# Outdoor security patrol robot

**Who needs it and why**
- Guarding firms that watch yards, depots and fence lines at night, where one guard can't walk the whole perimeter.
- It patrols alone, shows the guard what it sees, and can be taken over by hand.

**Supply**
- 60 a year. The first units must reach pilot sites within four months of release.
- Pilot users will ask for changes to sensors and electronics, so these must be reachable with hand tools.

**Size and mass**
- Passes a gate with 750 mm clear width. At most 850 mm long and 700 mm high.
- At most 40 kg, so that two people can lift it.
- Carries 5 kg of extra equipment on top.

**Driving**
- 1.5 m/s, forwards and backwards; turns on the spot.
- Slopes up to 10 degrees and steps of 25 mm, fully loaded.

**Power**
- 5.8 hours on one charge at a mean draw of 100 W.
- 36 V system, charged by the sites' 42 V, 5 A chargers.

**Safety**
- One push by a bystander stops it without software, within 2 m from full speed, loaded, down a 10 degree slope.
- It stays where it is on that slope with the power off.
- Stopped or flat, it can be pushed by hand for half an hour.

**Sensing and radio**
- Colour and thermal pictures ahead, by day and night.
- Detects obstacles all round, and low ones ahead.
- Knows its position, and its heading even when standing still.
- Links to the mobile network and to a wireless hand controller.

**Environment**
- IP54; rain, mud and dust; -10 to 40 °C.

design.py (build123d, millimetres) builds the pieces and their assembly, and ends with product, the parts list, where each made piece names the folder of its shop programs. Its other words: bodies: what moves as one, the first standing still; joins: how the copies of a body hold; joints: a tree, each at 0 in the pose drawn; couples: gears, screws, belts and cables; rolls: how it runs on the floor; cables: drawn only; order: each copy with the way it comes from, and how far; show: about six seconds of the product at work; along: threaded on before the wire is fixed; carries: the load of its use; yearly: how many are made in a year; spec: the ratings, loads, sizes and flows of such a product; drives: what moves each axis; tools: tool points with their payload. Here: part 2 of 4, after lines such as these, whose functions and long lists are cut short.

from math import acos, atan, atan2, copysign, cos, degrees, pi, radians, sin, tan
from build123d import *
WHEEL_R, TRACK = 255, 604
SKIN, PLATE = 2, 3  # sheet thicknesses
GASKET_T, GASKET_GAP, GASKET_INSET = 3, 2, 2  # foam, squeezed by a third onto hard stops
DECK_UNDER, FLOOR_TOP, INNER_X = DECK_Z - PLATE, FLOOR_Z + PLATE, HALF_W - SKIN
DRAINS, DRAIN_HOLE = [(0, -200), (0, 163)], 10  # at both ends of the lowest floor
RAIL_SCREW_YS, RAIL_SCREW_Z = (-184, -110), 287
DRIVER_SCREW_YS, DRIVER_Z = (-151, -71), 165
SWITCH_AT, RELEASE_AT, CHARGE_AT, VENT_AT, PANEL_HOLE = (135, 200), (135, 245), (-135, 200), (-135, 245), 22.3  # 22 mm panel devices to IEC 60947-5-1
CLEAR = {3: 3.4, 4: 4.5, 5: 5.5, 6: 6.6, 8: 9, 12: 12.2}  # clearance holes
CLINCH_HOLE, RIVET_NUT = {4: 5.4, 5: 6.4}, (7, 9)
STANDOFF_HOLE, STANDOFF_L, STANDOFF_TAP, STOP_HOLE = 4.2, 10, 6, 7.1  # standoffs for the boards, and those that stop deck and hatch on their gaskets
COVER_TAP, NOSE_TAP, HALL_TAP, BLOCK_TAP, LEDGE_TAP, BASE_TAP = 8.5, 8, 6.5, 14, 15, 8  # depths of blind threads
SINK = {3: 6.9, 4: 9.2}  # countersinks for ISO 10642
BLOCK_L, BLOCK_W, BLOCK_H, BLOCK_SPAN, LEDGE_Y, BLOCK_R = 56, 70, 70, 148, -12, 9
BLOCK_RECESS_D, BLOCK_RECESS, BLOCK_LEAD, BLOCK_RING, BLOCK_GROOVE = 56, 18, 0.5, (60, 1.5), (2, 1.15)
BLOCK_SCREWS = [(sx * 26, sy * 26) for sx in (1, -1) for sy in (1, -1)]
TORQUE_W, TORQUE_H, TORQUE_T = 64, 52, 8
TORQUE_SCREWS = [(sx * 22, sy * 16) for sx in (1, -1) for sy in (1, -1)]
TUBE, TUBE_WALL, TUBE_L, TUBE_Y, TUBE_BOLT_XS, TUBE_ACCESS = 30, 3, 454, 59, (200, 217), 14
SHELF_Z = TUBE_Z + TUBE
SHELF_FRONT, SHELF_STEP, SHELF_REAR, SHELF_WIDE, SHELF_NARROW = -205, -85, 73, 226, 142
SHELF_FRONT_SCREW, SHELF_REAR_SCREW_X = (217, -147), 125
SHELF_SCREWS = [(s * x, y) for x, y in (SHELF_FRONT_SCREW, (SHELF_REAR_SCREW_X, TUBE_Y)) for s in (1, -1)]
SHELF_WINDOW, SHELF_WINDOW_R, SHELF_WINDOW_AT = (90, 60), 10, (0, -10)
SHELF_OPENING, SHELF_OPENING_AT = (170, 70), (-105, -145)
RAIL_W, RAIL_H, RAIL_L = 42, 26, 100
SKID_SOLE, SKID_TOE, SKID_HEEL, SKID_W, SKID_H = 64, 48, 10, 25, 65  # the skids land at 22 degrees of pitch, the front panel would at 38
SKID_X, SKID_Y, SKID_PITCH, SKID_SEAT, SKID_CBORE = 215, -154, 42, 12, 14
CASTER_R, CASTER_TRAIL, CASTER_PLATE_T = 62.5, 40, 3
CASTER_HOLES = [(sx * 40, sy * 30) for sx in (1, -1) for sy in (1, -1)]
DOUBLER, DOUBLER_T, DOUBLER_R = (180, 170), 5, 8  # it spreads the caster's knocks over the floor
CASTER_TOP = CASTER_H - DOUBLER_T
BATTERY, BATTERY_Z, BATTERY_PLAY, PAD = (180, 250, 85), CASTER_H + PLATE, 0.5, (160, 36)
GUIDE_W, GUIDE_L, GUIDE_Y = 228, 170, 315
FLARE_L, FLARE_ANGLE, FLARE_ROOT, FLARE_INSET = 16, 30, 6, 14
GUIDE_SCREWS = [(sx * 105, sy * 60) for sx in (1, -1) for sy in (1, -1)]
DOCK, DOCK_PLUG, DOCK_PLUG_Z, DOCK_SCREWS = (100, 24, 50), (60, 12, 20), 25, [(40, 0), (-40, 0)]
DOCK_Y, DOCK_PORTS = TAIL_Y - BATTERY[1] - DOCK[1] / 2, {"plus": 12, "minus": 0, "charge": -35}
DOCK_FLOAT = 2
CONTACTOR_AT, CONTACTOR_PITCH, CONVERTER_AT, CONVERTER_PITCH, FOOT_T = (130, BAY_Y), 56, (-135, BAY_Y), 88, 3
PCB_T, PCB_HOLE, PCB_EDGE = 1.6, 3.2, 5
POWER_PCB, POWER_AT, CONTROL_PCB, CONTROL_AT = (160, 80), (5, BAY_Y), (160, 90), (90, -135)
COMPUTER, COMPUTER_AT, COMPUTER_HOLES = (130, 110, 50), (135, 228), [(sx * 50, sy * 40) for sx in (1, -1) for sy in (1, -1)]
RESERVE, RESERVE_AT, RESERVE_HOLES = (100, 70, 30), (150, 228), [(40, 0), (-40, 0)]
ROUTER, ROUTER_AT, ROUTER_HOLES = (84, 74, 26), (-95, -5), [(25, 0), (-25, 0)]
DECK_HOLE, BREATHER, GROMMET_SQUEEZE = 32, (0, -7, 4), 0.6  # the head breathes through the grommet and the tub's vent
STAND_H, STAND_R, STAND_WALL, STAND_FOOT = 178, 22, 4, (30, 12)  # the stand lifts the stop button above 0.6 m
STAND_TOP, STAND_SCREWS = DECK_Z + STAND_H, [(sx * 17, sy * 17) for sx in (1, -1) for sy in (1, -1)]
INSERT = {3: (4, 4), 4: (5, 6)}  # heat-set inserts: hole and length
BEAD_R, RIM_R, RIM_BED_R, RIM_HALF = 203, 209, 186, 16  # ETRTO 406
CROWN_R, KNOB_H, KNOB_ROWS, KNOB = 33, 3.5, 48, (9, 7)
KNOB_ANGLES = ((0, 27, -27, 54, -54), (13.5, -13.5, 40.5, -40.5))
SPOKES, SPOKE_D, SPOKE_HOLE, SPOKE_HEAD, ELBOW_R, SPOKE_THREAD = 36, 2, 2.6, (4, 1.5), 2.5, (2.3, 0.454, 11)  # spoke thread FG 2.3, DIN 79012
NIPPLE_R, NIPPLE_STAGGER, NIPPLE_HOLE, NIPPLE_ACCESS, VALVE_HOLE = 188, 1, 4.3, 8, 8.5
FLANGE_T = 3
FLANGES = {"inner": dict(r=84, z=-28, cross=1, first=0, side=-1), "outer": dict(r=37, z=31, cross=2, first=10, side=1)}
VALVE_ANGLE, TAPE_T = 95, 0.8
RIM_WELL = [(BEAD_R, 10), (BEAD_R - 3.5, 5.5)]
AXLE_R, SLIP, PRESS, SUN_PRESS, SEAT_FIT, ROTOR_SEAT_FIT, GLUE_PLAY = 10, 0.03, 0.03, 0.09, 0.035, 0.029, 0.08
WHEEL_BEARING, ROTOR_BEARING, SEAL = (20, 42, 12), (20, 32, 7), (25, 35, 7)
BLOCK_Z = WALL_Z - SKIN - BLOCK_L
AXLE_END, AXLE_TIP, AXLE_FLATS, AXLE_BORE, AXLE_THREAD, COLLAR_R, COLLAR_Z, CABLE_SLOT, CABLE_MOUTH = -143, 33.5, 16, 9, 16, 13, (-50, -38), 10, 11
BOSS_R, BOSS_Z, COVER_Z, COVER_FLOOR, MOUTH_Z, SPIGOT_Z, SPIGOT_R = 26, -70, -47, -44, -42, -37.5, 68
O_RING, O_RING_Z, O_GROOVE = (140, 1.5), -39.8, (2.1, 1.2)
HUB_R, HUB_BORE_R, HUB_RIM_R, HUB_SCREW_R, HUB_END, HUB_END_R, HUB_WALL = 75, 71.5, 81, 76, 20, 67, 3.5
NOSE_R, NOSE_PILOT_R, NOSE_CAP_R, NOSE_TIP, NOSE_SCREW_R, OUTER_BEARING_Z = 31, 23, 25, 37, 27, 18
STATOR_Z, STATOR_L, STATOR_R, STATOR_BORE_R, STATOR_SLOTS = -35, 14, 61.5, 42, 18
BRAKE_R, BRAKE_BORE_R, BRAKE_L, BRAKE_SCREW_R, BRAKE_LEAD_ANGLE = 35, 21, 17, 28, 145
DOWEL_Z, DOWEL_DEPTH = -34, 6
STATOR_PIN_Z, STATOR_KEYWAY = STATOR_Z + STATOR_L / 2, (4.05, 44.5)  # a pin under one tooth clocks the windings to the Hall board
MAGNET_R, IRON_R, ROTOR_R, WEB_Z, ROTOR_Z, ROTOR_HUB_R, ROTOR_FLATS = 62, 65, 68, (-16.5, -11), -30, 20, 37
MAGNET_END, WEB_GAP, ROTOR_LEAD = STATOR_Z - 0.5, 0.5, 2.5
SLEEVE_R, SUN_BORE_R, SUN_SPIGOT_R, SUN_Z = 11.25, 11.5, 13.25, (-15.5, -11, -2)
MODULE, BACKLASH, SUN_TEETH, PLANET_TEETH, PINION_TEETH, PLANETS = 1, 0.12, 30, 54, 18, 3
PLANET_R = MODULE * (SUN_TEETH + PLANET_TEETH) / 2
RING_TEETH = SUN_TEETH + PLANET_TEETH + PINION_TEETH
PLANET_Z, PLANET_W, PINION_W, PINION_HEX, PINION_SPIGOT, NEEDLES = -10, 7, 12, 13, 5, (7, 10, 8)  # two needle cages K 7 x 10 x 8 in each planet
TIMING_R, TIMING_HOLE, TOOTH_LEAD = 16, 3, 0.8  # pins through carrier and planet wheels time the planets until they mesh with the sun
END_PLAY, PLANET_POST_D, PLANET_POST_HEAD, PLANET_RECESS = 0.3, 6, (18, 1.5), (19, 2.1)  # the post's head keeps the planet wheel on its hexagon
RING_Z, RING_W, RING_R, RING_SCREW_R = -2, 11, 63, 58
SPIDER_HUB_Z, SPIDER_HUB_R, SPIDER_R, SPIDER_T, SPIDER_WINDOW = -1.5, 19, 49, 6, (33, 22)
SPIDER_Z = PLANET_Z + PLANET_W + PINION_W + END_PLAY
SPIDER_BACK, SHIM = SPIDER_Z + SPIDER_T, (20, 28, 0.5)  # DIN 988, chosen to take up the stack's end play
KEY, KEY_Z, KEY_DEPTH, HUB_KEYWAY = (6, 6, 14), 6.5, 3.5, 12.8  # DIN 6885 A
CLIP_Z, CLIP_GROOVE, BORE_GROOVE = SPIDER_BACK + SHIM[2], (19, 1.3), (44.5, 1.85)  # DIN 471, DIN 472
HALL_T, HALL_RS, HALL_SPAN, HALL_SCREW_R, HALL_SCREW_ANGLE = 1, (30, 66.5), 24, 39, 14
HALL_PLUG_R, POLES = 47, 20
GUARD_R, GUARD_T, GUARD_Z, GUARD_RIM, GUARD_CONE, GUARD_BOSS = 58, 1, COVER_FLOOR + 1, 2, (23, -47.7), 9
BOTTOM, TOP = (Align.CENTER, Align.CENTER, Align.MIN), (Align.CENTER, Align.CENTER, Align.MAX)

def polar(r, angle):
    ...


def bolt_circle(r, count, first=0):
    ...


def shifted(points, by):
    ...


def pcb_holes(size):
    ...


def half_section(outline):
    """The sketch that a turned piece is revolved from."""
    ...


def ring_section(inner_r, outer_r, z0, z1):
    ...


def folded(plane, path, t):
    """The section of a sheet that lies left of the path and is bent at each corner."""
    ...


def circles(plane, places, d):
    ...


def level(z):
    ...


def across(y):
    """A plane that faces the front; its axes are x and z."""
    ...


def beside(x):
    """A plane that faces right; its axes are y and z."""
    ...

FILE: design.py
def make_stop_stand():  # open below, where the switch's nut goes in
    bore_r = STAND_R - STAND_WALL
    with BuildPart() as stand:
        revolve(half_section([(bore_r, 0), (STAND_FOOT[0], 0), (*STAND_FOOT, 1), (STAND_R, STAND_FOOT[1]), (STAND_R, STAND_H, 0.5), (PANEL_HOLE / 2, STAND_H),
                              (PANEL_HOLE / 2, STAND_H - STAND_WALL), (bore_r, STAND_H - STAND_WALL)]), Axis.Z)
        extrude(circles(Plane.XY, STAND_SCREWS, INSERT[4][0]), 9, mode=Mode.SUBTRACT)
    return stand.part


def make_gamepad():
    with BuildPart() as grip:
        with BuildSketch(Plane.XZ):
            with BuildLine():
                heel = CenterArc((0, 19), 19, -90, 95)
                flank = Line(heel @ 1, (14, 77))
                tip = TangentArc(flank @ 1, (0, 90), tangent=flank % 1)
                Line(tip @ 1, heel @ 0)
            make_face()
        revolve(axis=Axis.Z)
    with BuildPart() as pad:
        with BuildSketch(level(10)):
            RectangleRounded(104, 52, 16)
        extrude(amount=28)
        fillet(pad.edges().filter_by(Plane.XY), 8)
        for s in (1, -1):
            with Locations(Plane((s * 41, 27, 18), z_dir=(s * 0.28, -1, 0.5))):
                add(grip.part)
        with Locations((23, -16), (-23, -16)):
            Cylinder(9, 4, align=BOTTOM)
            Cylinder(4, 12, align=BOTTOM)
        with Locations((0, 12)):
            Box(44, 18, 12, align=BOTTOM)
        with BuildSketch(level(30)):
            with Locations((41, 17), (-41, 17)):
                RectangleRounded(18, 12, 4)
        extrude(amount=19)
    return pad.part


# ================================================================ wheels
def make_tyre():
    centre, pitch = WHEEL_R - KNOB_H - CROWN_R, 360 / KNOB_ROWS
    crown = lambda r, a: (centre + r * cos(radians(a)), r * sin(radians(a)))
    with BuildPart() as sector:
        with BuildSketch(Plane.XZ):
            with BuildLine():
                ThreePointArc(crown(CROWN_R, -62), crown(CROWN_R, 0), crown(CROWN_R, 62))
                ThreePointArc(crown(CROWN_R - 3, -62), crown(CROWN_R - 3, 0), crown(CROWN_R - 3, 62))
                for s in (1, -1):
                    ThreePointArc(crown(CROWN_R, s * 62), (217, s * 26.5), (RIM_R + 0.2, s * 13))
                    Polyline((RIM_R + 0.2, s * 13), (207, s * 13), (206.5, s * 14.2), (BEAD_R, s * 14.2), (BEAD_R, s * 11), (RIM_R + 2, s * 11))
                    ThreePointArc((RIM_R + 2, s * 11), (218.5, s * 24.5), crown(CROWN_R - 3, s * 62))
            make_face()
        revolve(axis=Axis.Z, revolution_arc=pitch)
        with Locations(*[Rot(0, 0, pitch * (0.25 + row / 2)) * Pos(centre, 0, 0) * Rot(0, -a, 0) * Pos(CROWN_R + KNOB_H, 0, 0) for row, angles in enumerate(KNOB_ANGLES) for a in angles]):
            Box(KNOB_H + 1, *KNOB, align=(Align.MAX, Align.CENTER, Align.CENTER))
    ends = sector.faces().filter_by(GeomType.PLANE).sort_by(SortBy.AREA)[-2:]
    with BuildPart() as tyre:
        add(Solid(Shell([Rot(0, 0, pitch * (k - 0.25)) * face for k in range(KNOB_ROWS) for face in sector.faces() if face not in ends])), clean=False)
    return tyre.part


def make_inner_tube():
    centre = WHEEL_R - KNOB_H - CROWN_R
    with BuildPart() as tube:
        with BuildSketch(Plane.XZ) as section:
            for inset, mode in ((0, Mode.ADD), (0.9, Mode.SUBTRACT)):
                shoulder = polar(CROWN_R - 3 - inset, 62)
                with BuildLine():
                    ThreePointArc((centre + shoulder[0], -shoulder[1]), (centre + CROWN_R - 3 - inset, 0), (centre + shoulder[0], shoulder[1]))
                    for s in (1, -1):
                        ThreePointArc((centre + shoulder[0], s * shoulder[1]), (218.5 + inset * 0.6, s * (24.5 - inset * 0.8)), (RIM_R + 2 + inset, s * (11 - inset)))
                    Polyline((RIM_R + 2 + inset, inset - 11), (BEAD_R + 1 + inset, inset - 10), (BEAD_R - 2.5 + inset, inset / 2 - 4.5), (BEAD_R - 2.5 + inset, 4.5 - inset / 2), (BEAD_R + 1 + inset, 10 - inset), (RIM_R + 2 + inset, 11 - inset))
                make_face(mode=mode)
        revolve(axis=Axis.Z)
        with Locations(Rot(0, 0, VALVE_ANGLE) * Pos(BEAD_R - 2, 0, 0) * Rot(0, -90, 0)):
            Cylinder(4, 38, align=BOTTOM)  # Schrader valve
    return tube.part


def make_rim_tape():  # as stretched into the well, which it covers from bead seat to bead seat
    with BuildPart() as tape:
        bed = both_sides(RIM_WELL)
        revolve(half_section(bed + shifted(bed[::-1], (TAPE_T, 0))), Axis.Z)
        with Locations(Rot(0, 0, VALVE_ANGLE) * Pos(BEAD_R, 0, 0) * Rot(0, -90, 0)):
            Cylinder(4.1, 10, align=BOTTOM, mode=Mode.SUBTRACT)
    return tape.part


def both_sides(half):
    return half + [(r, -z) for r, z in half[::-1]]


RIM_OUTLINE = both_sides([(RIM_BED_R, 5.5), (196, RIM_HALF), (RIM_R, RIM_HALF), (RIM_R, 13), (207, 13), (206.5, 14.2), (BEAD_R, 14.2), *RIM_WELL])
RIM_HOLLOW = both_sides([(RIM_BED_R + 3, 6.2), (196.8, 14.3), (BEAD_R - 1.6, 14.3), (BEAD_R - 1.6, 10.6), (BEAD_R - 5, 6)])


def spoke_line(flange, k):
    """Spoke k of a flange: where its head bears, the way of its leg, its elbow's corner, its nipple's seat and its bend in degrees."""
    f, way = FLANGES[flange], 1 if k % 2 else -1
    pitch = 720 / SPOKES
    head = Vector(*polar(f["r"], f["first"] + k * pitch), f["z"] + FLANGE_T * (way < 0))
    seat = Vector(*polar(NIPPLE_R, f["first"] + (k - way * f["cross"]) * pitch), f["side"] * NIPPLE_STAGGER)
    leg, corner = Vector(0, 0, way), head
    for _ in range(4):  # the bend begins at the flange's far face
        bend = leg.get_angle(seat - corner) if corner != head else 90
        corner = head + leg * (FLANGE_T + ELBOW_R * tan(radians(bend / 2)))
    return head, leg, corner, seat, leg.get_angle(seat - corner)


def spoke_place(flange, k):
    head, leg, corner, seat, _ = spoke_line(flange, k)
    return Plane(head, x_dir=(seat.X - head.X, seat.Y - head.Y, 0), z_dir=leg).location


def nipple_plane(flange, k):
    _, _, corner, seat, _ = spoke_line(flange, k)
    return Plane(seat, z_dir=seat - corner)


def spoke_shank(flange, k):
    """The straight length of a spoke after its elbow."""
    _, _, corner, seat, bend = spoke_line(flange, k)
    return (seat - corner).length - ELBOW_R * tan(radians(bend / 2))


def spoke_thread(flange, k):
    """Where a spoke's rolled thread begins and ends."""
    turn = 90 - spoke_line(flange, k)[4]
    way = Vector(cos(radians(turn)), 0, sin(radians(turn)))
    tip = Vector(ELBOW_R, 0, FLANGE_T) + Vector(-way.Z, 0, way.X) * ELBOW_R + way * spoke_shank(flange, k)
    return tip - way * SPOKE_THREAD[2], tip


def make_spoke(flange, k):
    bend, (start, tip) = spoke_line(flange, k)[4], spoke_thread(flange, k)
    with BuildPart() as spoke:
        with BuildLine(Plane.XZ):
            leg = Line((0, 0), (0, FLANGE_T))
            elbow = CenterArc((ELBOW_R, FLANGE_T), ELBOW_R, 180, -bend)
            PolarLine(elbow @ 1, spoke_shank(flange, k) - 1, direction=elbow % 1)
        with BuildSketch():
            Circle(SPOKE_D / 2)
        sweep()
        Cylinder(SPOKE_HEAD[0] / 2, SPOKE_HEAD[1], align=TOP)
        with Locations(Plane(start, z_dir=tip - start)):
            Cylinder(SPOKE_THREAD[0] / 2, SPOKE_THREAD[2], align=BOTTOM)
    return spoke.part


def make_nipple():
    rise, bore = 1 / tan(radians(59)), SPOKE_THREAD[0] / 2
    with BuildPart() as nipple:
        revolve(half_section([(bore, -10), (2, -10), (2, -0.15 * rise), (3.2, 1.05 * rise), (3.2, 2.5), (bore, 2.5)]), Axis.Z)
    return nipple.part


NIPPLE_SEAT = (NIPPLE_ACCESS - NIPPLE_HOLE) / 2 / tan(radians(59))  # the drill's point seats the nipple


def make_rim():
    with BuildPart() as drill:
        revolve(half_section([(0, -6), (NIPPLE_HOLE / 2, -6), (NIPPLE_HOLE / 2, 0), (NIPPLE_ACCESS / 2, NIPPLE_SEAT), (NIPPLE_ACCESS / 2, 18), (0, 18)]), Axis.Z)
    with BuildPart() as rim:
        with BuildSketch(Plane.XZ):
            Polygon(*RIM_OUTLINE, align=None)
            Polygon(*RIM_HOLLOW, align=None, mode=Mode.SUBTRACT)
        revolve(axis=Axis.Z)
        with Locations(*[nipple_plane(f, k) for f in FLANGES for k in range(SPOKES // 2)]):
            add(drill.part, mode=Mode.SUBTRACT)
        with Locations(Rot(0, 0, VALVE_ANGLE) * Pos(RIM_R, 0, 0) * Rot(0, -90, 0)):
            Cylinder(VALVE_HOLE / 2, 30, align=BOTTOM, mode=Mode.SUBTRACT)
    return rim.part


def spoke_holes(flange):
    return bolt_circle(FLANGES[flange]["r"], SPOKES // 2, FLANGES[flange]["first"])


INNER_FLANGE_Z, OUTER_FLANGE_Z, HUB_FLOOR = FLANGES["inner"]["z"], FLANGES["outer"]["z"], HUB_END - HUB_WALL
COVER_SCREWS, RING_SCREWS, NOSE_SCREWS = bolt_circle(HUB_SCREW_R, 6, 10), bolt_circle(RING_SCREW_R, 6, 30), bolt_circle(NOSE_SCREW_R, 6)
SHELL_OUTLINE = [(HUB_BORE_R, MOUTH_Z, 1), (HUB_RIM_R, MOUTH_Z, 0.5), (HUB_RIM_R, INNER_FLANGE_Z), (FLANGES["inner"]["r"] + 5, INNER_FLANGE_Z, 0.5),
                 (FLANGES["inner"]["r"] + 5, INNER_FLANGE_Z + FLANGE_T, 0.5), (HUB_R, INNER_FLANGE_Z + FLANGE_T), (HUB_R, RING_Z + 4), (HUB_END_R, HUB_END),
                 (NOSE_PILOT_R, HUB_END, 0.5), (NOSE_PILOT_R, HUB_FLOOR), (RING_SCREW_R - 6, HUB_FLOOR), (RING_SCREW_R - 6, RING_Z + RING_W),
                 (RING_R, RING_Z + RING_W), (RING_R, RING_Z + 3, 0.5), (HUB_BORE_R - 2, RING_Z + 3), (HUB_BORE_R, RING_Z)]


def make_hub_shell():
    with BuildPart() as shell:
        revolve(half_section(SHELL_OUTLINE), Axis.Z)
        extrude(circles(level(INNER_FLANGE_Z), spoke_holes("inner"), SPOKE_HOLE), FLANGE_T, mode=Mode.SUBTRACT)
        extrude(circles(level(MOUTH_Z), COVER_SCREWS, 4), COVER_TAP, mode=Mode.SUBTRACT)
        with Locations(*[(x, y, HUB_END) for x, y in RING_SCREWS]):
            CounterSinkHole(CLEAR[4] / 2, SINK[4] / 2, HUB_END - RING_Z - RING_W, 90)
        with Locations(*[Pos(x, y, HUB_FLOOR) * Rot(180, 0, 0) for x, y in NOSE_SCREWS]):
            CounterSinkHole(CLEAR[3] / 2, SINK[3] / 2, HUB_WALL, 90)
    return shell.part


# The inner bearing locates the wheel, between the cover's shoulder and a circlip; the outer one floats on the axle.
BEARING_R, INNER_BEARING_Z, BEARING_END = (WHEEL_BEARING[1] - SEAT_FIT) / 2, COLLAR_Z[0] - WHEEL_BEARING[2], OUTER_BEARING_Z + WHEEL_BEARING[2]
NOSE_OUTLINE = [(BEARING_R, HUB_FLOOR, 0.5), (NOSE_PILOT_R - SLIP / 2, HUB_FLOOR, 0.5), (NOSE_PILOT_R - SLIP / 2, HUB_END), (NOSE_R, HUB_END, 0.5), (NOSE_R, OUTER_FLANGE_Z),
                (FLANGES["outer"]["r"] + 4.5, OUTER_FLANGE_Z, 0.5), (FLANGES["outer"]["r"] + 4.5, OUTER_FLANGE_Z + FLANGE_T, 0.5), (NOSE_CAP_R, OUTER_FLANGE_Z + FLANGE_T),
                (NOSE_CAP_R, NOSE_TIP, 1.5), (0, NOSE_TIP), (0, AXLE_TIP + 1), (BEARING_R - 3, AXLE_TIP + 1), (BEARING_R - 3, BEARING_END), (BEARING_R, BEARING_END)]


def make_hub_nose():
    with BuildPart() as nose:
        revolve(half_section(NOSE_OUTLINE), Axis.Z)
        extrude(circles(level(OUTER_FLANGE_Z), spoke_holes("outer"), SPOKE_HOLE), FLANGE_T, mode=Mode.SUBTRACT)
        extrude(circles(level(HUB_END), NOSE_SCREWS, 3), NOSE_TAP, mode=Mode.SUBTRACT)
    return nose.part


COVER_PILOT_R = HUB_BORE_R - 0.04
COVER_OUTLINE = [(SEAL[1] / 2, BOSS_Z, 0.5), (BOSS_R, BOSS_Z, 1), (BOSS_R, COVER_Z), (HUB_RIM_R, COVER_Z, 0.5), (HUB_RIM_R, MOUTH_Z), (COVER_PILOT_R, MOUTH_Z),
                 (COVER_PILOT_R, O_RING_Z - O_GROOVE[0] / 2), (HUB_BORE_R - O_GROOVE[1], O_RING_Z - O_GROOVE[0] / 2), (HUB_BORE_R - O_GROOVE[1], O_RING_Z + O_GROOVE[0] / 2),
                 (COVER_PILOT_R, O_RING_Z + O_GROOVE[0] / 2), (COVER_PILOT_R, SPIGOT_Z, 0.5), (SPIGOT_R, SPIGOT_Z), (SPIGOT_R, COVER_FLOOR), (BEARING_R, COVER_FLOOR, 2),
                 (BEARING_R, INNER_BEARING_Z), (SEAL[1] / 2, INNER_BEARING_Z)]


def make_hub_cover():
    with BuildPart() as cover:
        revolve(half_section(COVER_OUTLINE), Axis.Z)
        extrude(circles(level(COLLAR_Z[0]), [(0, 0)], BORE_GROOVE[0]), BORE_GROOVE[1], mode=Mode.SUBTRACT)
        with Locations(*[Pos(x, y, COVER_Z) * Rot(180, 0, 0) for x, y in COVER_SCREWS]):
            CounterSinkHole(CLEAR[4] / 2, SINK[4] / 2, MOUTH_Z - COVER_Z, 90)
    return cover.part


# ================================================================ hub drive, all of it
# The gears run in 15 g of PAO grease, NLGI 2. The closed rotor web, with a gap seal at its rim and sealed bearings in its hub, keeps the grease from the dry brake.
def gear_edges(teeth, tip_r, root_r, backlash):
    """Involute teeth of 20 degrees, the first on +x."""
    pitch_r, involute = MODULE * teeth / 2, lambda a: tan(a) - a
    base_r = pitch_r * cos(radians(20))
    half = lambda r: degrees((pi * MODULE / 2 - backlash) / (2 * pitch_r) + involute(radians(20)) - involute(acos(min(base_r / r, 1))))
    radii, step = (root_r, pitch_r, tip_r), 360 / teeth
    edges = []
    for a in (k * step for k in range(teeth)):
        up, down = [polar(r, a - half(r)) for r in radii], [polar(r, a + half(r)) for r in radii[::-1]]
        edges += [Edge.make_three_point_arc(*up), Edge.make_three_point_arc(up[-1], polar(tip_r, a), down[0]), Edge.make_three_point_arc(*down),
                  Edge.make_three_point_arc(down[-1], polar(root_r, a + step / 2), polar(root_r, a + step - half(root_r)))]
    return edges


def tip_r(teeth):
    return MODULE * (teeth / 2 + 1)


def gear_section(teeth, z):
    with BuildSketch(level(z)) as section:
        add(Face(Wire(gear_edges(teeth, tip_r(teeth), tip_r(teeth) - 2.25 * MODULE, BACKLASH))))
    return section.sketch


def tooth_lead(teeth, z):
    """The section that is turned off the ends of the teeth, so that they find their mates."""
    return half_section([(tip_r(teeth) - TOOTH_LEAD, z), (tip_r(teeth) + 1, z), (tip_r(teeth) + 1, z - TOOTH_LEAD - 1)])


def ring_gear_edges():
    return gear_edges(RING_TEETH, MODULE * (RING_TEETH / 2 + 1.25), MODULE * (RING_TEETH / 2 - 0.85), -BACKLASH)


SHOULDER_GAP = 1.5
FLOAT_PLAY = 0.02  # the outer 6004 slides on a seat of 20 f6
FLOAT_R, FLOAT_Z = AXLE_R - FLOAT_PLAY / 2, CLIP_Z + CLIP_GROOVE[1]
SHOULDER_Z, FLATS_Z, BORE_END, BORE_POINT = BLOCK_Z - TORQUE_T + SHOULDER_GAP, BLOCK_Z + 1, COLLAR_Z[1] - 2.5, AXLE_BORE / 2 / tan(radians(70))
AXLE_OUTLINE = [(AXLE_BORE / 2, AXLE_END + 0.5 / tan(radians(30))), (AXLE_BORE / 2 + 0.5, AXLE_END), (AXLE_THREAD / 2, AXLE_END, 1.2), (AXLE_THREAD / 2, SHOULDER_Z - 3), (AXLE_THREAD / 2 - 1.2, SHOULDER_Z - 3),
                (AXLE_THREAD / 2 - 1.2, SHOULDER_Z), (AXLE_R, SHOULDER_Z, 0.8), (AXLE_R, COLLAR_Z[0]), (COLLAR_R, COLLAR_Z[0]), (COLLAR_R, COLLAR_Z[1]), (AXLE_R, COLLAR_Z[1]),
                (AXLE_R, CLIP_Z), (CLIP_GROOVE[0] / 2, CLIP_Z), (CLIP_GROOVE[0] / 2, FLOAT_Z), (FLOAT_R, FLOAT_Z), (FLOAT_R, AXLE_TIP, 0.8),
                (2, AXLE_TIP), (0, AXLE_TIP - 2 / tan(radians(30))), (0, BORE_END + BORE_POINT), (AXLE_BORE / 2, BORE_END)]


def make_axle():
    with BuildPart() as axle:
        revolve(half_section(AXLE_OUTLINE), Axis.Z)
        with Locations(*[(0, s * (AXLE_FLATS / 2 + 2), FLATS_Z) for s in (1, -1)]):
            Box(2 * AXLE_R, 4, TORQUE_T + 1, align=TOP, mode=Mode.SUBTRACT)
        with Locations(Pos(0, COLLAR_R, sum(COLLAR_Z) / 2) * Rot(-90, 0, 0)):  # the leads leave here, in a glass-silk sleeve
            CounterSinkHole(CABLE_SLOT / 2, CABLE_MOUTH / 2, COLLAR_R, 90)
        extrude(circles(across(-AXLE_R), [(0, DOWEL_Z)], 4), -DOWEL_DEPTH, mode=Mode.SUBTRACT)
        with BuildSketch(across(-AXLE_R)):
            with Locations((0, KEY_Z)):
                SlotOverall(KEY[2], KEY[0], rotation=90)
        extrude(amount=-KEY_DEPTH, mode=Mode.SUBTRACT)
    return axle.part


SLIDE_R, STATOR_SEAT_R, RIM_BORE_R, CARRIER_HUB_R, RACE_R = AXLE_R + SLIP / 2, STATOR_BORE_R - GLUE_PLAY / 2, BRAKE_R + 1, 16, 11.8
STATOR_CARRIER_OUTLINE = [(SLIDE_R, COLLAR_Z[1], 0.5), (STATOR_BORE_R + 3, COLLAR_Z[1], 0.5), (STATOR_BORE_R + 3, STATOR_Z), (STATOR_SEAT_R, STATOR_Z), (STATOR_SEAT_R, STATOR_Z + STATOR_L, 0.5),
                          (RIM_BORE_R, STATOR_Z + STATOR_L), (RIM_BORE_R, STATOR_Z), (CARRIER_HUB_R, STATOR_Z), (CARRIER_HUB_R, ROTOR_Z - 1), (RACE_R, ROTOR_Z - 1), (RACE_R, ROTOR_Z), (SLIDE_R, ROTOR_Z)]
BRAKE_SCREWS, HALL_SCREWS = bolt_circle(BRAKE_SCREW_R, 3), [polar(HALL_SCREW_R, 90 + s * HALL_SCREW_ANGLE) for s in (1, -1)]
DOWEL_WAY, BRAKE_LEAD_HOLE, GUARD_SCREWS = (4.05, 12.4), 6, bolt_circle(HALL_SCREW_R, 3, 30)


def make_stator_carrier():
    with BuildPart() as carrier:
        revolve(half_section(STATOR_CARRIER_OUTLINE), Axis.Z)
        with Locations((0, 0, COLLAR_Z[1])):
            Box(*DOWEL_WAY, ROTOR_Z - COLLAR_Z[1], align=(Align.CENTER, Align.MAX, Align.MIN), mode=Mode.SUBTRACT)
        with Locations(*[Pos(x, y, COLLAR_Z[1]) * Rot(180, 0, 0) for x, y in BRAKE_SCREWS]):
            CounterSinkHole(CLEAR[3] / 2, SINK[3] / 2, 4, 90)
        extrude(circles(level(COLLAR_Z[1]), [polar(BRAKE_SCREW_R, BRAKE_LEAD_ANGLE)], BRAKE_LEAD_HOLE), 4, mode=Mode.SUBTRACT)
        extrude(circles(level(COLLAR_Z[1]), HALL_SCREWS + GUARD_SCREWS, 3), HALL_TAP, mode=Mode.SUBTRACT)
        extrude(circles(beside(-STATOR_BORE_R), [(0, STATOR_PIN_Z)], 4), STATOR_BORE_R - BRAKE_R, mode=Mode.SUBTRACT)
    return carrier.part


def make_stator():
    with BuildPart() as stator:
        with BuildSketch(level(STATOR_Z)):
            Circle(STATOR_R)
            Circle(STATOR_BORE_R, mode=Mode.SUBTRACT)
            Rectangle(*STATOR_KEYWAY[::-1], align=(Align.MAX, Align.CENTER), mode=Mode.SUBTRACT)
            with PolarLocations(STATOR_R - 6, STATOR_SLOTS, 180 / STATOR_SLOTS):
                Rectangle(14, 2.5, mode=Mode.SUBTRACT)
        extrude(amount=STATOR_L)
        with BuildSketch(level(STATOR_Z - 2.5)):  # the coils
            with PolarLocations(STATOR_R - 8.5, STATOR_SLOTS):
                RectangleRounded(12, 13.5, 2)
        extrude(amount=STATOR_L + 5)
    return stator.part


def make_magnet_ring():
    with BuildPart() as ring:
        with BuildSketch(level(MAGNET_END)):
            Circle(IRON_R)
            Circle(MAGNET_R, mode=Mode.SUBTRACT)
            with PolarLocations(MAGNET_R + 1, POLES):
                Rectangle(6, 2.5, mode=Mode.SUBTRACT)
        extrude(amount=STATOR_L + 2 * (STATOR_Z - MAGNET_END))
        revolve(ring_section(IRON_R, ROTOR_R, MAGNET_END, WEB_Z[1] - 2), Axis.Z)
    return ring.part


BRAKE_DISC_Z = (-26, -23.5)


def make_brake_body():
    with BuildPart() as brake:
        revolve(ring_section(BRAKE_BORE_R, BRAKE_R, STATOR_Z, STATOR_Z + BRAKE_L), Axis.Z)
        revolve(ring_section(BRAKE_BORE_R, BRAKE_R - 3, BRAKE_DISC_Z[0] - 0.1, BRAKE_DISC_Z[1] + 0.1), Axis.Z, mode=Mode.SUBTRACT)
        extrude(circles(level(STATOR_Z), BRAKE_SCREWS, 3), 7, mode=Mode.SUBTRACT)
    return brake.part


def make_brake_disc():
    with BuildPart() as disc:
        with BuildSketch(level(BRAKE_DISC_Z[0])):
            Circle(BRAKE_R - 3.5)
            with BuildSketch(mode=Mode.SUBTRACT):
                Circle(ROTOR_HUB_R + 0.05)
                Rectangle(ROTOR_FLATS + 0.1, 3 * ROTOR_HUB_R, mode=Mode.INTERSECT)
        extrude(amount=BRAKE_DISC_Z[1] - BRAKE_DISC_Z[0])
        chamfer(disc.faces().sort_by(Axis.Z)[-1].inner_wires()[0].edges(), 0.5)
    return disc.part


# The rotor rides on both its bearings before the magnets reach the stator. The brake is held open meanwhile, and the hub's cone centres its disc.
ROTOR_SEAT_R, ROTOR_SEAT_Z, FLATS_L, WEB_R = (ROTOR_BEARING[1] - ROTOR_SEAT_FIT) / 2, ROTOR_Z + 2 * ROTOR_BEARING[2], 10, HUB_BORE_R - WEB_GAP
ROTOR_WEB_OUTLINE = [(ROTOR_SEAT_R, ROTOR_Z, 0.5), (ROTOR_HUB_R, ROTOR_Z, ROTOR_LEAD), (ROTOR_HUB_R, WEB_Z[0]), (IRON_R - GLUE_PLAY / 2, WEB_Z[0], 0.5), (IRON_R - GLUE_PLAY / 2, WEB_Z[1] - 2), (WEB_R, WEB_Z[1] - 2),
                     (WEB_R, WEB_Z[1], 0.5), (SUN_SPIGOT_R - SUN_PRESS / 2, WEB_Z[1], 0.3), (SUN_SPIGOT_R - SUN_PRESS / 2, SUN_Z[0]), (ROTOR_SEAT_R - 1.5, SUN_Z[0]), (ROTOR_SEAT_R - 1.5, ROTOR_SEAT_Z), (ROTOR_SEAT_R, ROTOR_SEAT_Z)]


def make_rotor_web():
    with BuildPart() as web:
        revolve(half_section(ROTOR_WEB_OUTLINE), Axis.Z)
        with Locations(*[(s * (ROTOR_FLATS / 2 + 2), 0, ROTOR_Z) for s in (1, -1)]):
            Box(4, 2 * ROTOR_HUB_R, FLATS_L, align=BOTTOM, mode=Mode.SUBTRACT)
    return web.part


SUN_OUTLINE = [(SUN_BORE_R, SUN_Z[0]), (SUN_SPIGOT_R, SUN_Z[0], 0.4), (SUN_SPIGOT_R, SUN_Z[1]), (tip_r(SUN_TEETH), SUN_Z[1]), (tip_r(SUN_TEETH), SUN_Z[2], TOOTH_LEAD), (SUN_BORE_R, SUN_Z[2])]


def make_sun_gear():  # its spigot is knurled
    with BuildPart() as sun:
        extrude(gear_section(SUN_TEETH, SUN_Z[1]), SUN_Z[2] - SUN_Z[1])
        revolve(tooth_lead(SUN_TEETH, SUN_Z[2]), Axis.Z, mode=Mode.SUBTRACT)
        revolve(half_section(SUN_OUTLINE[:3] + [(SUN_BORE_R, SUN_Z[1])]), Axis.Z)
        Hole(SUN_BORE_R)
    return sun.part


SLEEVE_OUTLINE = [(SLIDE_R, ROTOR_SEAT_Z), (SLEEVE_R, ROTOR_SEAT_Z), (SLEEVE_R, SPIDER_HUB_Z), (SLIDE_R, SPIDER_HUB_Z, 0.3)]


def make_axle_sleeve():
    with BuildPart() as sleeve:
        revolve(half_section(SLEEVE_OUTLINE), Axis.Z)
    return sleeve.part


SEAL_SLEEVE_Z = BLOCK_Z + BLOCK_L - BLOCK_RECESS
SEAL_SLEEVE_OUTLINE = [(SLIDE_R, SEAL_SLEEVE_Z), (SEAL[0] / 2, SEAL_SLEEVE_Z), (SEAL[0] / 2, INNER_BEARING_Z, 0.6), (SLIDE_R, INNER_BEARING_Z, 0.3)]


def make_seal_sleeve():
    with BuildPart() as sleeve:
        revolve(half_section(SEAL_SLEEVE_OUTLINE), Axis.Z)
    return sleeve.part


def make_planet_wheel():  # wheel and pinion have a tooth on each corner of their hexagon, so they are in step in all six positions
    with BuildPart() as wheel:
        extrude(gear_section(PLANET_TEETH, 0), PLANET_W)
        with BuildSketch():
            RegularPolygon(PINION_HEX / 2, 6, major_radius=False)
        extrude(amount=PLANET_W, mode=Mode.SUBTRACT)
        Cylinder(PLANET_RECESS[0] / 2, PLANET_RECESS[1], align=BOTTOM, mode=Mode.SUBTRACT)
        with Locations((-TIMING_R, 0)):
            Hole(TIMING_HOLE / 2)
    return wheel.part


HEX_CORNER, HEX_LEAD, BORE_LEAD = (PINION_HEX / 2 + PRESS) / cos(radians(30)), 1.4, 0.4


def make_planet_pinion():
    with BuildPart() as pinion:
        extrude(gear_section(PINION_TEETH, 0), PINION_W)
        revolve(tooth_lead(PINION_TEETH, PINION_W), Axis.Z, mode=Mode.SUBTRACT)
        with BuildSketch():
            RegularPolygon(PINION_HEX / 2 + PRESS, 6, major_radius=False)
        extrude(amount=-PINION_SPIGOT)
        revolve(half_section([(HEX_CORNER - HEX_LEAD, -PINION_SPIGOT), (HEX_CORNER + 1, -PINION_SPIGOT), (HEX_CORNER + 1, HEX_LEAD + 1 - PINION_SPIGOT)]), Axis.Z, mode=Mode.SUBTRACT)
        with Locations((0, 0, PINION_W)):
            CounterSinkHole(NEEDLES[1] / 2, NEEDLES[1] / 2 + BORE_LEAD, counter_sink_angle=60)
    return pinion.part

JOURNAL_R, JOURNAL_L, POST_PRESS_R = (NEEDLES[0] - SLIP) / 2, PINION_W + PINION_SPIGOT + 2 * END_PLAY, (PLANET_POST_D + PRESS) / 2
NEEDLE_PITCH = (JOURNAL_L + NEEDLES[2]) / 3  # the two cages share their end play evenly
PLANET_POST_OUTLINE = [(0, -JOURNAL_L - PLANET_POST_HEAD[1]), (PLANET_POST_HEAD[0] / 2, -JOURNAL_L - PLANET_POST_HEAD[1]), (PLANET_POST_HEAD[0] / 2, -JOURNAL_L), (JOURNAL_R, -JOURNAL_L, 0.3),
                       (JOURNAL_R, 0), (POST_PRESS_R, 0), (POST_PRESS_R, SPIDER_T, 0.5), (0, SPIDER_T)]


def make_planet_post():
    with BuildPart() as post:
        revolve(half_section(PLANET_POST_OUTLINE), Axis.Z)
    return post.part


PLANET_CARRIER_OUTLINE = [(SLIDE_R, SPIDER_HUB_Z, 0.5), (SPIDER_HUB_R, SPIDER_HUB_Z, 0.5), (SPIDER_HUB_R, SPIDER_Z), (SPIDER_R, SPIDER_Z, 0.5), (SPIDER_R, SPIDER_BACK, 0.5), (SLIDE_R, SPIDER_BACK, 0.5)]


def make_planet_carrier():
    with BuildPart() as carrier:
        revolve(half_section(PLANET_CARRIER_OUTLINE), Axis.Z)
        with Locations((0, 0, SPIDER_HUB_Z)):
            Box(KEY[0] + SLIP, HUB_KEYWAY, SPIDER_BACK - SPIDER_HUB_Z, align=(Align.CENTER, Align.MAX, Align.MIN), mode=Mode.SUBTRACT)
        extrude(circles(level(SPIDER_Z), bolt_circle(PLANET_R, PLANETS), PLANET_POST_D), SPIDER_T, mode=Mode.SUBTRACT)
        extrude(circles(level(SPIDER_Z), bolt_circle(PLANET_R - TIMING_R, PLANETS), TIMING_HOLE), SPIDER_T, mode=Mode.SUBTRACT)
        extrude(circles(level(SPIDER_Z), bolt_circle(SPIDER_WINDOW[0], PLANETS, 60), SPIDER_WINDOW[1]), SPIDER_T, mode=Mode.SUBTRACT)
    return carrier.part


RING_BLANK_R = MODULE * (RING_TEETH / 2 - 0.85)
RING_OUTLINE = [(RING_BLANK_R, RING_Z, TOOTH_LEAD), (RING_R - SLIP, RING_Z, 0.5), (RING_R - SLIP, RING_Z + RING_W, 0.5), (RING_BLANK_R, RING_Z + RING_W)]


def make_ring_gear():
    with BuildPart() as ring:
        revolve(half_section([(RING_BLANK_R - 1, RING_Z, TOOTH_LEAD + 1), *RING_OUTLINE[1:3], (RING_BLANK_R - 1, RING_Z + RING_W)]), Axis.Z)
        with BuildSketch(level(RING_Z)):
            add(Face(Wire(ring_gear_edges())))
            with Locations(*RING_SCREWS):
                Circle(4 / 2)
        extrude(amount=RING_W, mode=Mode.SUBTRACT)
    return ring.part


def hall_outline():
    (r0, r1), a0, a1 = HALL_RS, 90 - HALL_SPAN, 90 + HALL_SPAN
    return [polar(r0, a0), polar(r1, a0), polar(r1, 90), polar(r1, a1), polar(r0, a1)]


def make_hall_board():
    p = hall_outline()
    with BuildPart() as board:
        with BuildSketch():
            with BuildLine():
                ThreePointArc(*p[1:4])
                Polyline(p[3], p[4], p[0], p[1])
            make_face()
            with Locations(*HALL_SCREWS):
                Circle(PCB_HOLE / 2, mode=Mode.SUBTRACT)
        extrude(amount=HALL_T)
    return board.part


def make_key():
    with BuildPart() as key:
        with BuildSketch():
            SlotOverall(KEY[2], KEY[0], rotation=90)
        extrude(amount=KEY[1])
    return key.part


def make_circlip():
    with BuildPart() as clip:
        with BuildSketch():
            with Locations((0, -0.5)):
                Circle(CLIP_GROOVE[0] / 2 + 2.1)
            with Locations((3, 11.2), (-3, 11.2)):
                Circle(2.2)
                Circle(1, mode=Mode.SUBTRACT)
            Circle(CLIP_GROOVE[0] / 2, mode=Mode.SUBTRACT)
            Rectangle(2, 15, align=(Align.CENTER, Align.MIN), mode=Mode.SUBTRACT)
        extrude(amount=1.2)
    return clip.part


def make_bore_circlip():
    r = BORE_GROOVE[0] / 2
    with BuildPart() as clip:
        with BuildSketch():
            Circle(r)
            with Locations((0, 1)):
                Circle(r - 3.1, mode=Mode.SUBTRACT)
            with Locations((6, 18.3), (-6, 18.3)):
                Circle(2.9)
                Circle(1.25, mode=Mode.SUBTRACT)
            Rectangle(7, r + 1, align=(Align.CENTER, Align.MIN), mode=Mode.SUBTRACT)
        extrude(amount=1.75)
    return clip.part


def make_lead_guard():  # stands still between all three leads and the turning cover
    (r, root_z), back = GUARD_CONE, GUARD_Z + GUARD_T
    with BuildPart() as guard:
        revolve(half_section([(COLLAR_R + 0.3, root_z), (r, GUARD_Z), (GUARD_R, GUARD_Z), (GUARD_R, back + GUARD_RIM), (GUARD_R - GUARD_T, back + GUARD_RIM), (GUARD_R - GUARD_T, back),
                              (r, back), (COLLAR_R + 0.3, root_z + GUARD_T)]), Axis.Z)
        extrude(circles(level(back), GUARD_SCREWS, GUARD_BOSS), COLLAR_Z[1] - back)
        with Locations(*[Pos(x, y, GUARD_Z) * Rot(180, 0, 0) for x, y in GUARD_SCREWS]):
            CounterSinkHole(CLEAR[3] / 2, SINK[3] / 2, counter_sink_angle=90)
    return guard.part


def make_shaft_seal():
    (r0, r1), w = (d / 2 for d in SEAL[:2]), SEAL[2]
    with BuildPart() as seal:
        revolve(half_section([(r0 + 0.5, 0), (r1, 0), (r1, w), (r1 - 1.5, w), (r1 - 1.5, 1.5), (r0 + 2.5, 1.5), (r0 + 2.5, w - 1), (r0 + 0.8, w - 1), (r0, w - 2), (r0 + 1, 2)]), Axis.Z)
    return seal.part


# ================================================================ frame and what it carries, all of it
def block_outline():
    """The axle block seen along the axle: a core, and a ledge for each cross member."""
    with BuildSketch() as outline:
        Polygon(*[(x, y) for y, x in both_sides([(BLOCK_H / 2, BLOCK_W / 2), (LEDGE_Y, BLOCK_W / 2), (LEDGE_Y, BLOCK_SPAN / 2), (LEDGE_Y - 18, BLOCK_SPAN / 2), (-BLOCK_H / 2, BLOCK_W / 2 + 8)])], align=None)
        fillet(outline.vertices().filter_by(lambda v: abs(v.X) == BLOCK_W / 2), BLOCK_R)
    return outline.sketch


LEDGE_BOLTS = [(s * TUBE_Y, x - (INNER_X - BLOCK_L)) for s in (1, -1) for x in TUBE_BOLT_XS]
BLOCK_GROOVE_R = sum(BLOCK_RING) / 2


def make_axle_block():
    """Its inner face lies at z = 0."""
    with BuildPart() as block:
        extrude(block_outline(), BLOCK_L, dir=(0, 0, 1))
        with Locations((0, 0, BLOCK_L)):
            CounterBoreHole(SLIDE_R, BLOCK_RECESS_D / 2, BLOCK_RECESS)
        with Locations((0, 0, BLOCK_L - BLOCK_RECESS)):
            CounterSinkHole(SLIDE_R, SLIDE_R + BLOCK_LEAD, 2, 90)
        revolve(ring_section(BLOCK_GROOVE_R - BLOCK_GROOVE[0] / 2, BLOCK_GROOVE_R + BLOCK_GROOVE[0] / 2, BLOCK_L - BLOCK_GROOVE[1], BLOCK_L), Axis.Z, mode=Mode.SUBTRACT)
        extrude(circles(level(BLOCK_L), BLOCK_SCREWS, 6), -BLOCK_TAP, mode=Mode.SUBTRACT)
        extrude(circles(Plane.XY, TORQUE_SCREWS, 6), BLOCK_TAP, mode=Mode.SUBTRACT)
        extrude(circles(across(LEDGE_Y), LEDGE_BOLTS, 8), LEDGE_TAP, mode=Mode.SUBTRACT)
    return block.part


def make_torque_plate():
    with BuildPart() as plate:
        with BuildSketch():
            RectangleRounded(TORQUE_W, TORQUE_H, 6)
            with BuildSketch(mode=Mode.SUBTRACT):
                Circle(AXLE_R + 0.2)
                Rectangle(3 * AXLE_R, AXLE_FLATS + 0.2, mode=Mode.INTERSECT)
            with Locations(*TORQUE_SCREWS):
                Circle(CLEAR[6] / 2, mode=Mode.SUBTRACT)
        extrude(amount=-TORQUE_T)
    return plate.part


def make_cross_member():
    bolts = [(s * x, 0) for s in (1, -1) for x in TUBE_BOLT_XS]
    with BuildPart() as member:
        with BuildSketch(Plane.YZ):
            Rectangle(TUBE, TUBE)
            Rectangle(TUBE - 2 * TUBE_WALL, TUBE - 2 * TUBE_WALL, mode=Mode.SUBTRACT)
        extrude(amount=TUBE_L / 2, both=True)
        extrude(circles(Plane.XY, bolts, CLEAR[8]), -TUBE / 2, mode=Mode.SUBTRACT)
        extrude(circles(Plane.XY, bolts, TUBE_ACCESS), TUBE / 2, mode=Mode.SUBTRACT)
        extrude(circles(Plane.XY, [(SHELF_REAR_SCREW_X, 0), (-SHELF_REAR_SCREW_X, 0)], RIVET_NUT[0]), TUBE / 2, mode=Mode.SUBTRACT)
    return member.part


RAIL_Y = sum(RAIL_SCREW_YS) / 2


def make_shelf_rail():
    """The wall lies at x = 0, the electronics plate on z = 0."""
    with BuildPart() as rail:
        extrude(folded(Plane.XZ, [(-RAIL_W, -SKIN), (0, -SKIN), (0, RAIL_H)], SKIN), RAIL_L / 2, both=True)
        extrude(circles(Plane.YZ, [(y - RAIL_Y, RAIL_SCREW_Z - SHELF_Z) for y in RAIL_SCREW_YS], CLINCH_HOLE[5]), -SKIN, mode=Mode.SUBTRACT)
        extrude(circles(Plane.XY, [(SHELF_FRONT_SCREW[0] - INNER_X, 0)], RIVET_NUT[0]), -SKIN, mode=Mode.SUBTRACT)
    return rail.part


UNIT_SCREWS = shifted(ROUTER_HOLES, ROUTER_AT)


def make_electronics_plate():
    with BuildPart() as plate:
        with BuildSketch() as plan:
            Polygon(*[(x, y) for y, x in both_sides([(SHELF_FRONT, SHELF_WIDE), (SHELF_STEP, SHELF_WIDE), (SHELF_STEP, SHELF_NARROW), (SHELF_REAR, SHELF_NARROW)])], align=None)
            fillet(plan.vertices(), 5)
            for place, size in ((SHELF_WINDOW_AT, SHELF_WINDOW), (SHELF_OPENING_AT, SHELF_OPENING)):
                with Locations(place):
                    RectangleRounded(*size, SHELF_WINDOW_R, mode=Mode.SUBTRACT)
            for places, d in ((SHELF_SCREWS, CLEAR[5]), (UNIT_SCREWS, CLEAR[4]), (shifted(pcb_holes(CONTROL_PCB), CONTROL_AT), STANDOFF_HOLE)):
                with Locations(*places):
                    Circle(d / 2, mode=Mode.SUBTRACT)
        extrude(amount=PLATE)
    return plate.part


def make_edge_trim():
    with BuildPart() as trim:
        for grow, z, t, mode in ((3, -1, PLATE + 2, Mode.ADD), (-1.5, -1, PLATE + 2, Mode.SUBTRACT)):
            with BuildSketch(level(z)):
                RectangleRounded(*[size + 2 * grow for size in SHELF_WINDOW], SHELF_WINDOW_R + grow)
            extrude(amount=t, mode=mode)
        with BuildSketch():
            Rectangle(*[2 * size for size in SHELF_WINDOW])
            RectangleRounded(*SHELF_WINDOW, SHELF_WINDOW_R, mode=Mode.SUBTRACT)
        extrude(amount=PLATE, mode=Mode.SUBTRACT)
    return trim.part


def make_battery_guide():
    x, z = BATTERY[0] / 2 + BATTERY_PLAY, BATTERY[2] + BATTERY_PLAY
    mouth, (run, flare) = GUIDE_L / 2, polar(FLARE_L, FLARE_ANGLE)
    lip = [(mouth, 0), (mouth + FLARE_ROOT, 0), (mouth + FLARE_ROOT + run, flare)]
    with BuildPart() as guide:
        extrude(folded(level(z / 2), [(-x - out, y) for y, out in lip], SKIN), z / 2 - FLARE_INSET, both=True)
        mirror(about=Plane.YZ)
        extrude(folded(Plane.YZ, shifted(lip, (0, z)), SKIN), x - FLARE_INSET, both=True)
        extrude(folded(Plane.XZ, [(-GUIDE_W / 2, 0), (-x, 0), (-x, z), (x, z), (x, 0), (GUIDE_W / 2, 0)], SKIN), mouth, both=True)
        extrude(circles(Plane.XY, GUIDE_SCREWS, CLINCH_HOLE[5]), SKIN, mode=Mode.SUBTRACT)
    return guide.part


def make_battery_pad():  # on the hatch, it clamps the battery against the face of its dock
    with BuildPart() as pad:
        with BuildSketch():
            RectangleRounded(*PAD, 3)
        extrude(amount=-GASKET_T)
    return pad.part


def make_battery():
    """Its rear face lies at y = 0."""
    with BuildPart() as battery:
        Box(*BATTERY, align=(Align.CENTER, Align.MAX, Align.MIN))
        fillet(battery.edges(), 4)
        Box(BATTERY[0] - 50, BATTERY[1], 3, align=(Align.CENTER, Align.MAX, Align.MIN), mode=Mode.SUBTRACT)  # it slides on two runners
        with Locations((0, DOCK_PLUG[1] / 2 - BATTERY[1], DOCK_PLUG_Z)):  # sunken contacts
            Box(DOCK_PLUG[0] + 2 * DOCK_FLOAT, DOCK_PLUG[1] + 1, DOCK_PLUG[2] + 2 * DOCK_FLOAT, mode=Mode.SUBTRACT)
        with BuildSketch(Plane.YZ):  # finger grip
            Polygon((0, 46), (0, 68), (-6, 68), (-6, 78), (-26, 78), (-26, 46), align=None)
        extrude(amount=45, both=True, mode=Mode.SUBTRACT)
    return battery.part


def make_battery_dock():
    with BuildPart() as dock:
        Box(*DOCK, align=BOTTOM)
        fillet(dock.edges().filter_by(Axis.Z), 3)
        with Locations((0, (DOCK[1] + DOCK_PLUG[1]) / 2, DOCK_PLUG_Z)):
            Box(*DOCK_PLUG)
        chamfer(dock.edges().group_by(Axis.Y)[-1], 2)
        with BuildSketch(across(-DOCK[1] / 2)):  # keyed sockets: XT90 for the load, XT30 to charge
            with Locations(((DOCK_PORTS["plus"] + DOCK_PORTS["minus"]) / 2, DOCK_PLUG_Z)):
                RectangleRounded(24, 12, 3)
            with Locations((DOCK_PORTS["charge"], DOCK_PLUG_Z)):
                RectangleRounded(14, 9, 2)
        extrude(amount=3)
        extrude(circles(Plane.XY, DOCK_SCREWS, 5), 10, mode=Mode.SUBTRACT)
    return dock.part


SKID_FRONT, SKID_REAR = -SKID_SOLE / 2 - SKID_TOE, SKID_SOLE / 2 + SKID_HEEL
SKID_OUTLINE = [(SKID_REAR, 0), (SKID_REAR, -3), (SKID_SOLE / 2, -SKID_H), (-SKID_SOLE / 2, -SKID_H), (SKID_FRONT, -3), (SKID_FRONT, 0)]


def make_skid():
    with BuildPart() as skid:
        with BuildSketch(Plane.YZ):
            Polygon(*SKID_OUTLINE, align=None)
        extrude(amount=SKID_W / 2, both=True)
        with Locations(*[Pos(0, s * SKID_PITCH / 2, -SKID_H) * Rot(180, 0, 0) for s in (1, -1)]):
            CounterBoreHole(CLEAR[5] / 2, SKID_CBORE / 2, SKID_H - SKID_SEAT)
    return skid.part


def make_caster_doubler():
    with BuildPart() as doubler:
        with BuildSketch():
            RectangleRounded(*DOUBLER, DOUBLER_R)
            with Locations(*CASTER_HOLES):
                Circle(CLEAR[6] / 2, mode=Mode.SUBTRACT)
        extrude(amount=DOUBLER_T)
    return doubler.part


def make_caster_plate():
    with BuildPart() as plate:
        with BuildSketch():
            RectangleRounded(105, 80, 8)
            with Locations(*CASTER_HOLES):
                Circle(4.25, mode=Mode.SUBTRACT)
        extrude(amount=-CASTER_PLATE_T)
        revolve(half_section([(0, -3), (32, -3), (30, -9), (7, -9), (7, -17.1), (17, -17.1), (17, -21), (0, -23)]), Axis.Z)
    return plate.part


CASTER_AXLE = (CASTER_TRAIL, CASTER_R - CASTER_TOP)


def make_caster_fork():
    y, z = CASTER_AXLE
    with BuildPart() as fork:
        revolve(half_section([(7.05, -9.05), (31, -9.05), (35, -13), (35, -17), (7.05, -17)]), Axis.Z)
        for s in (1, -1):
            with BuildSketch(beside(s * 22.5)) as leg:
                Polygon((-24, -15), (24, -15), (y + 13, z + 8), (y + 13, z - 13), (y - 10, z - 13), align=None)
                fillet(leg.vertices().group_by(Axis.Y)[0], 9)
            extrude(amount=1.5, both=True)
        extrude(circles(Plane.YZ, [CASTER_AXLE], 12), 28, both=True)
    return fork.part


def make_caster_wheel():
    with BuildPart() as wheel:
        with BuildSketch(Plane.XZ) as section:
            Polygon(*both_sides([(6.05, 20.9), (16, 20.9), (18, 5), (42, 5), (45, 18), (CASTER_R, 18)]), align=None)
            fillet(section.vertices().group_by(Axis.X)[-1], 9)
        revolve(axis=Axis.Z)
    return wheel.part


DRIVER, DRIVER_PORTS, DRIVER_PORT_Y, DRIVER_SOCKET = (100, 60, 22), {"supply": -38, "phases": 38, "hall": 18, "can": -15}, 22, (11, 8, 8)


def make_motor_driver():
    pitch = DRIVER_SCREW_YS[1] - DRIVER_SCREW_YS[0]
    with BuildPart() as driver:
        Box(*DRIVER, align=BOTTOM)
        with Locations(*[(0, y, DRIVER[2]) for y in range(-24, 9, 8)]):
            Box(DRIVER[0], 2, 6, align=BOTTOM)
        with Locations(*[(x, DRIVER_PORT_Y, DRIVER[2]) for x in DRIVER_PORTS.values()]):  # keyed sockets that face the open tub; their plugs pass the axle nut
            Box(*DRIVER_SOCKET, align=BOTTOM)
        extrude(circles(Plane.XY, [(pitch / 2, 0), (-pitch / 2, 0)], 5), 11, mode=Mode.SUBTRACT)
    return driver.part


def make_contactor():
    with BuildPart() as contactor:
        with BuildSketch():
            SlotOverall(CONTACTOR_PITCH + 14, 20)
            with Locations((CONTACTOR_PITCH / 2, 0), (-CONTACTOR_PITCH / 2, 0)):
                Circle(CLEAR[4] / 2, mode=Mode.SUBTRACT)
        extrude(amount=FOOT_T)
        Cylinder(19, 50, align=BOTTOM)
        extrude(circles(level(50), [(10, 0), (-10, 0)], 9), 6)
        with Locations((0, 0, 50)):
            Box(2, 30, 8, align=BOTTOM)
    return contactor.part


def make_converter():
    with BuildPart() as converter:
        with BuildSketch():
            RectangleRounded(CONVERTER_PITCH + 12, 30, 4)
            with Locations((CONVERTER_PITCH / 2, 0), (-CONVERTER_PITCH / 2, 0)):
                Circle(CLEAR[4] / 2, mode=Mode.SUBTRACT)
        extrude(amount=FOOT_T)
        Box(70, 74, 24, align=BOTTOM)
        with Locations(*[(x, 0, 24) for x in range(-32, 33, 8)]):
            Box(2, 74, 8, align=BOTTOM)
        with Locations((20, 37, 14), (-20, 37, 14)):  # keyed sockets
            Box(14, 10, 9)
    return converter.part


COMPUTER_PORTS = {name: (39 - 26 * (k % 4), 11 + 16 * (k // 4)) for k, name in enumerate(("aerial", "thermal", "colour", "receiver", "router", "link", "supply", "depth"))}
SOCKET_OUT, WING_TAP = 3, 9


def make_computer():  # its base lies on the wing in heat paste
    l, w, h = COMPUTER
    with BuildPart() as computer:
        Box(l, w, h - 12, align=BOTTOM)
        fillet(computer.edges().filter_by(Axis.Z), 5)
        with Locations(*[(x, 0, h - 12) for x in range(-56, 57, 8)]):
            Box(2.5, w - 10, 12, align=BOTTOM)
        with Locations(*[(-l / 2, y, z) for y, z in COMPUTER_PORTS.values()]):  # supply, aerial, four USB and two Ethernet sockets, all facing forward
            Box(2 * SOCKET_OUT, 14, 8)
        extrude(circles(Plane.XY, COMPUTER_HOLES, 5), WING_TAP, mode=Mode.SUBTRACT)
    return computer.part


def make_reserve():  # opens the brakes when the main battery is flat or out
    with BuildPart() as reserve:
        Box(*RESERVE, align=BOTTOM)
        fillet(reserve.edges().filter_by(Axis.Z), 5)
        with Locations((RESERVE[0] / 2, 0, RESERVE[2] / 2)):  # keyed socket
            Box(2 * SOCKET_OUT, 14, 8)
        extrude(circles(Plane.XY, RESERVE_HOLES, 5), WING_TAP, mode=Mode.SUBTRACT)
    return reserve.part


ROUTER_PORTS = (-24, -8, 8, 24)


def make_router():
    with BuildPart() as router:
        Box(*ROUTER, align=BOTTOM)
        fillet(router.edges().filter_by(Axis.Y), 3)
        with Locations(*[(x, 20, ROUTER[2]) for x in ROUTER_PORTS]):  # supply, Ethernet and aerial sockets
            Box(12, 10, 6)
        extrude(circles(Plane.XY, ROUTER_HOLES, 4), 8, mode=Mode.SUBTRACT)
    return router.part


def make_board(size):
    with BuildPart() as board:
        with BuildSketch():
            Rectangle(*size)
            with Locations(*pcb_holes(size)):
                Circle(PCB_HOLE / 2, mode=Mode.SUBTRACT)
        extrude(amount=PCB_T)
    return board.part


def make_power_board():
    return make_board(POWER_PCB)


def make_control_board():
    return make_board(CONTROL_PCB)


SWITCH_L, SWITCH_NECK = 50, 12


def make_switch_body():
    """It goes in from inside; its shoulder lies at z = 0."""
    with BuildPart() as body:
        revolve(half_section([(0, -SWITCH_L), (19, -SWITCH_L, 2), (19, 0, 1), (11, 0), (11, SWITCH_NECK), (5.05, SWITCH_NECK), (5.05, 2), (7, 2), (7, -1), (0, -1)]), Axis.Z)
    return body.part


def make_switch_knob():
    with BuildPart() as knob:
        revolve(half_section([(0, -0.95), (6.9, -0.95), (6.9, 1.95), (5, 1.95), (5, SWITCH_NECK + 0.5), (10, SWITCH_NECK + 0.5), (10, SWITCH_NECK + 4, 1), (0, SWITCH_NECK + 4)]), Axis.Z)
        with BuildSketch(level(SWITCH_NECK + 4)):
            SlotOverall(18, 6)
        extrude(amount=12)
    return knob.part


def make_charge_socket():  # with its cap on
    with BuildPart() as socket:
        revolve(half_section([(0, -24), (9, -24), (9, -14), (11, -14), (11, 0), (15, 0), (15, 3), (12.5, 3), (12.5, 4), (14, 4), (14, 15, 1.5), (0, 15)]), Axis.Z)
    return socket.part


def make_vent():
    with BuildPart() as vent:
        revolve(half_section([(0, -10), (6, -10), (6, 0), (8.5, 0), (8.5, 6, 1.5), (0, 6)]), Axis.Z)
    return vent.part


def make_drain():  # a duckbill that lets water out and none in; the floor's top lies at z = 0
    r = (DRAIN_HOLE + GROMMET_SQUEEZE) / 2
    with BuildPart() as drain:
        revolve(half_section([(0, -12), (1.5, -12), (4, -PLATE - 2), (7, -PLATE - 2, 0.5), (7, -PLATE), (r, -PLATE), (r, 0), (6.5, 0), (6.5, 1, 0.5), (3, 1), (3, -PLATE - 2), (0, -10)]), Axis.Z)
    return drain.part


# ================================================================ standard parts
def hexagon(z, across_flats):
    with BuildSketch(level(z)) as sketch:
        RegularPolygon(across_flats / 2, 6, major_radius=False)
    return sketch.sketch


def make_cap_screw(d, length):  # ISO 4762
    head, key = {3: (5.5, 2.5), 4: (7, 3), 5: (8.5, 4), 6: (10, 5), 8: (13, 6)}[d]
    with BuildPart() as screw:
        revolve(half_section([(0, -length), (d / 2, -length, 0.1 * d), (d / 2, 0), (head / 2, 0), (head / 2, d, 0.1 * d), (0, d)]), Axis.Z)
        extrude(hexagon(d, key), -0.55 * d, mode=Mode.SUBTRACT)
    return screw.part


def make_button_screw(d, length):  # ISO 7380
    head, key, h = *{3: (5.7, 2), 4: (7.6, 2.5), 5: (9.5, 3), 6: (10.5, 4)}[d], 0.55 * d
    with BuildPart() as screw:
        with BuildSketch(Plane.XZ):
            with BuildLine():
                Polyline((0.22 * head, h), (0, h), (0, -length), (0.4 * d, -length), (d / 2, 0.1 * d - length), (d / 2, 0), (head / 2, 0), (head / 2, 0.15 * h))
                ThreePointArc((head / 2, 0.15 * h), (0.38 * head, 0.68 * h), (0.22 * head, h))
            make_face()
        revolve(axis=Axis.Z)
        extrude(hexagon(h, key), -0.6 * h, mode=Mode.SUBTRACT)
    return screw.part


def make_sunk_screw(d, length):  # ISO 10642
    with BuildPart() as screw:
        revolve(half_section([(0, -length), (d / 2, -length, 0.1 * d), (d / 2, -0.62 * d), (1.12 * d, 0), (0, 0)]), Axis.Z)
        extrude(hexagon(0, {3: 2, 4: 2.5}[d]), -0.44 * d, mode=Mode.SUBTRACT)
    return screw.part
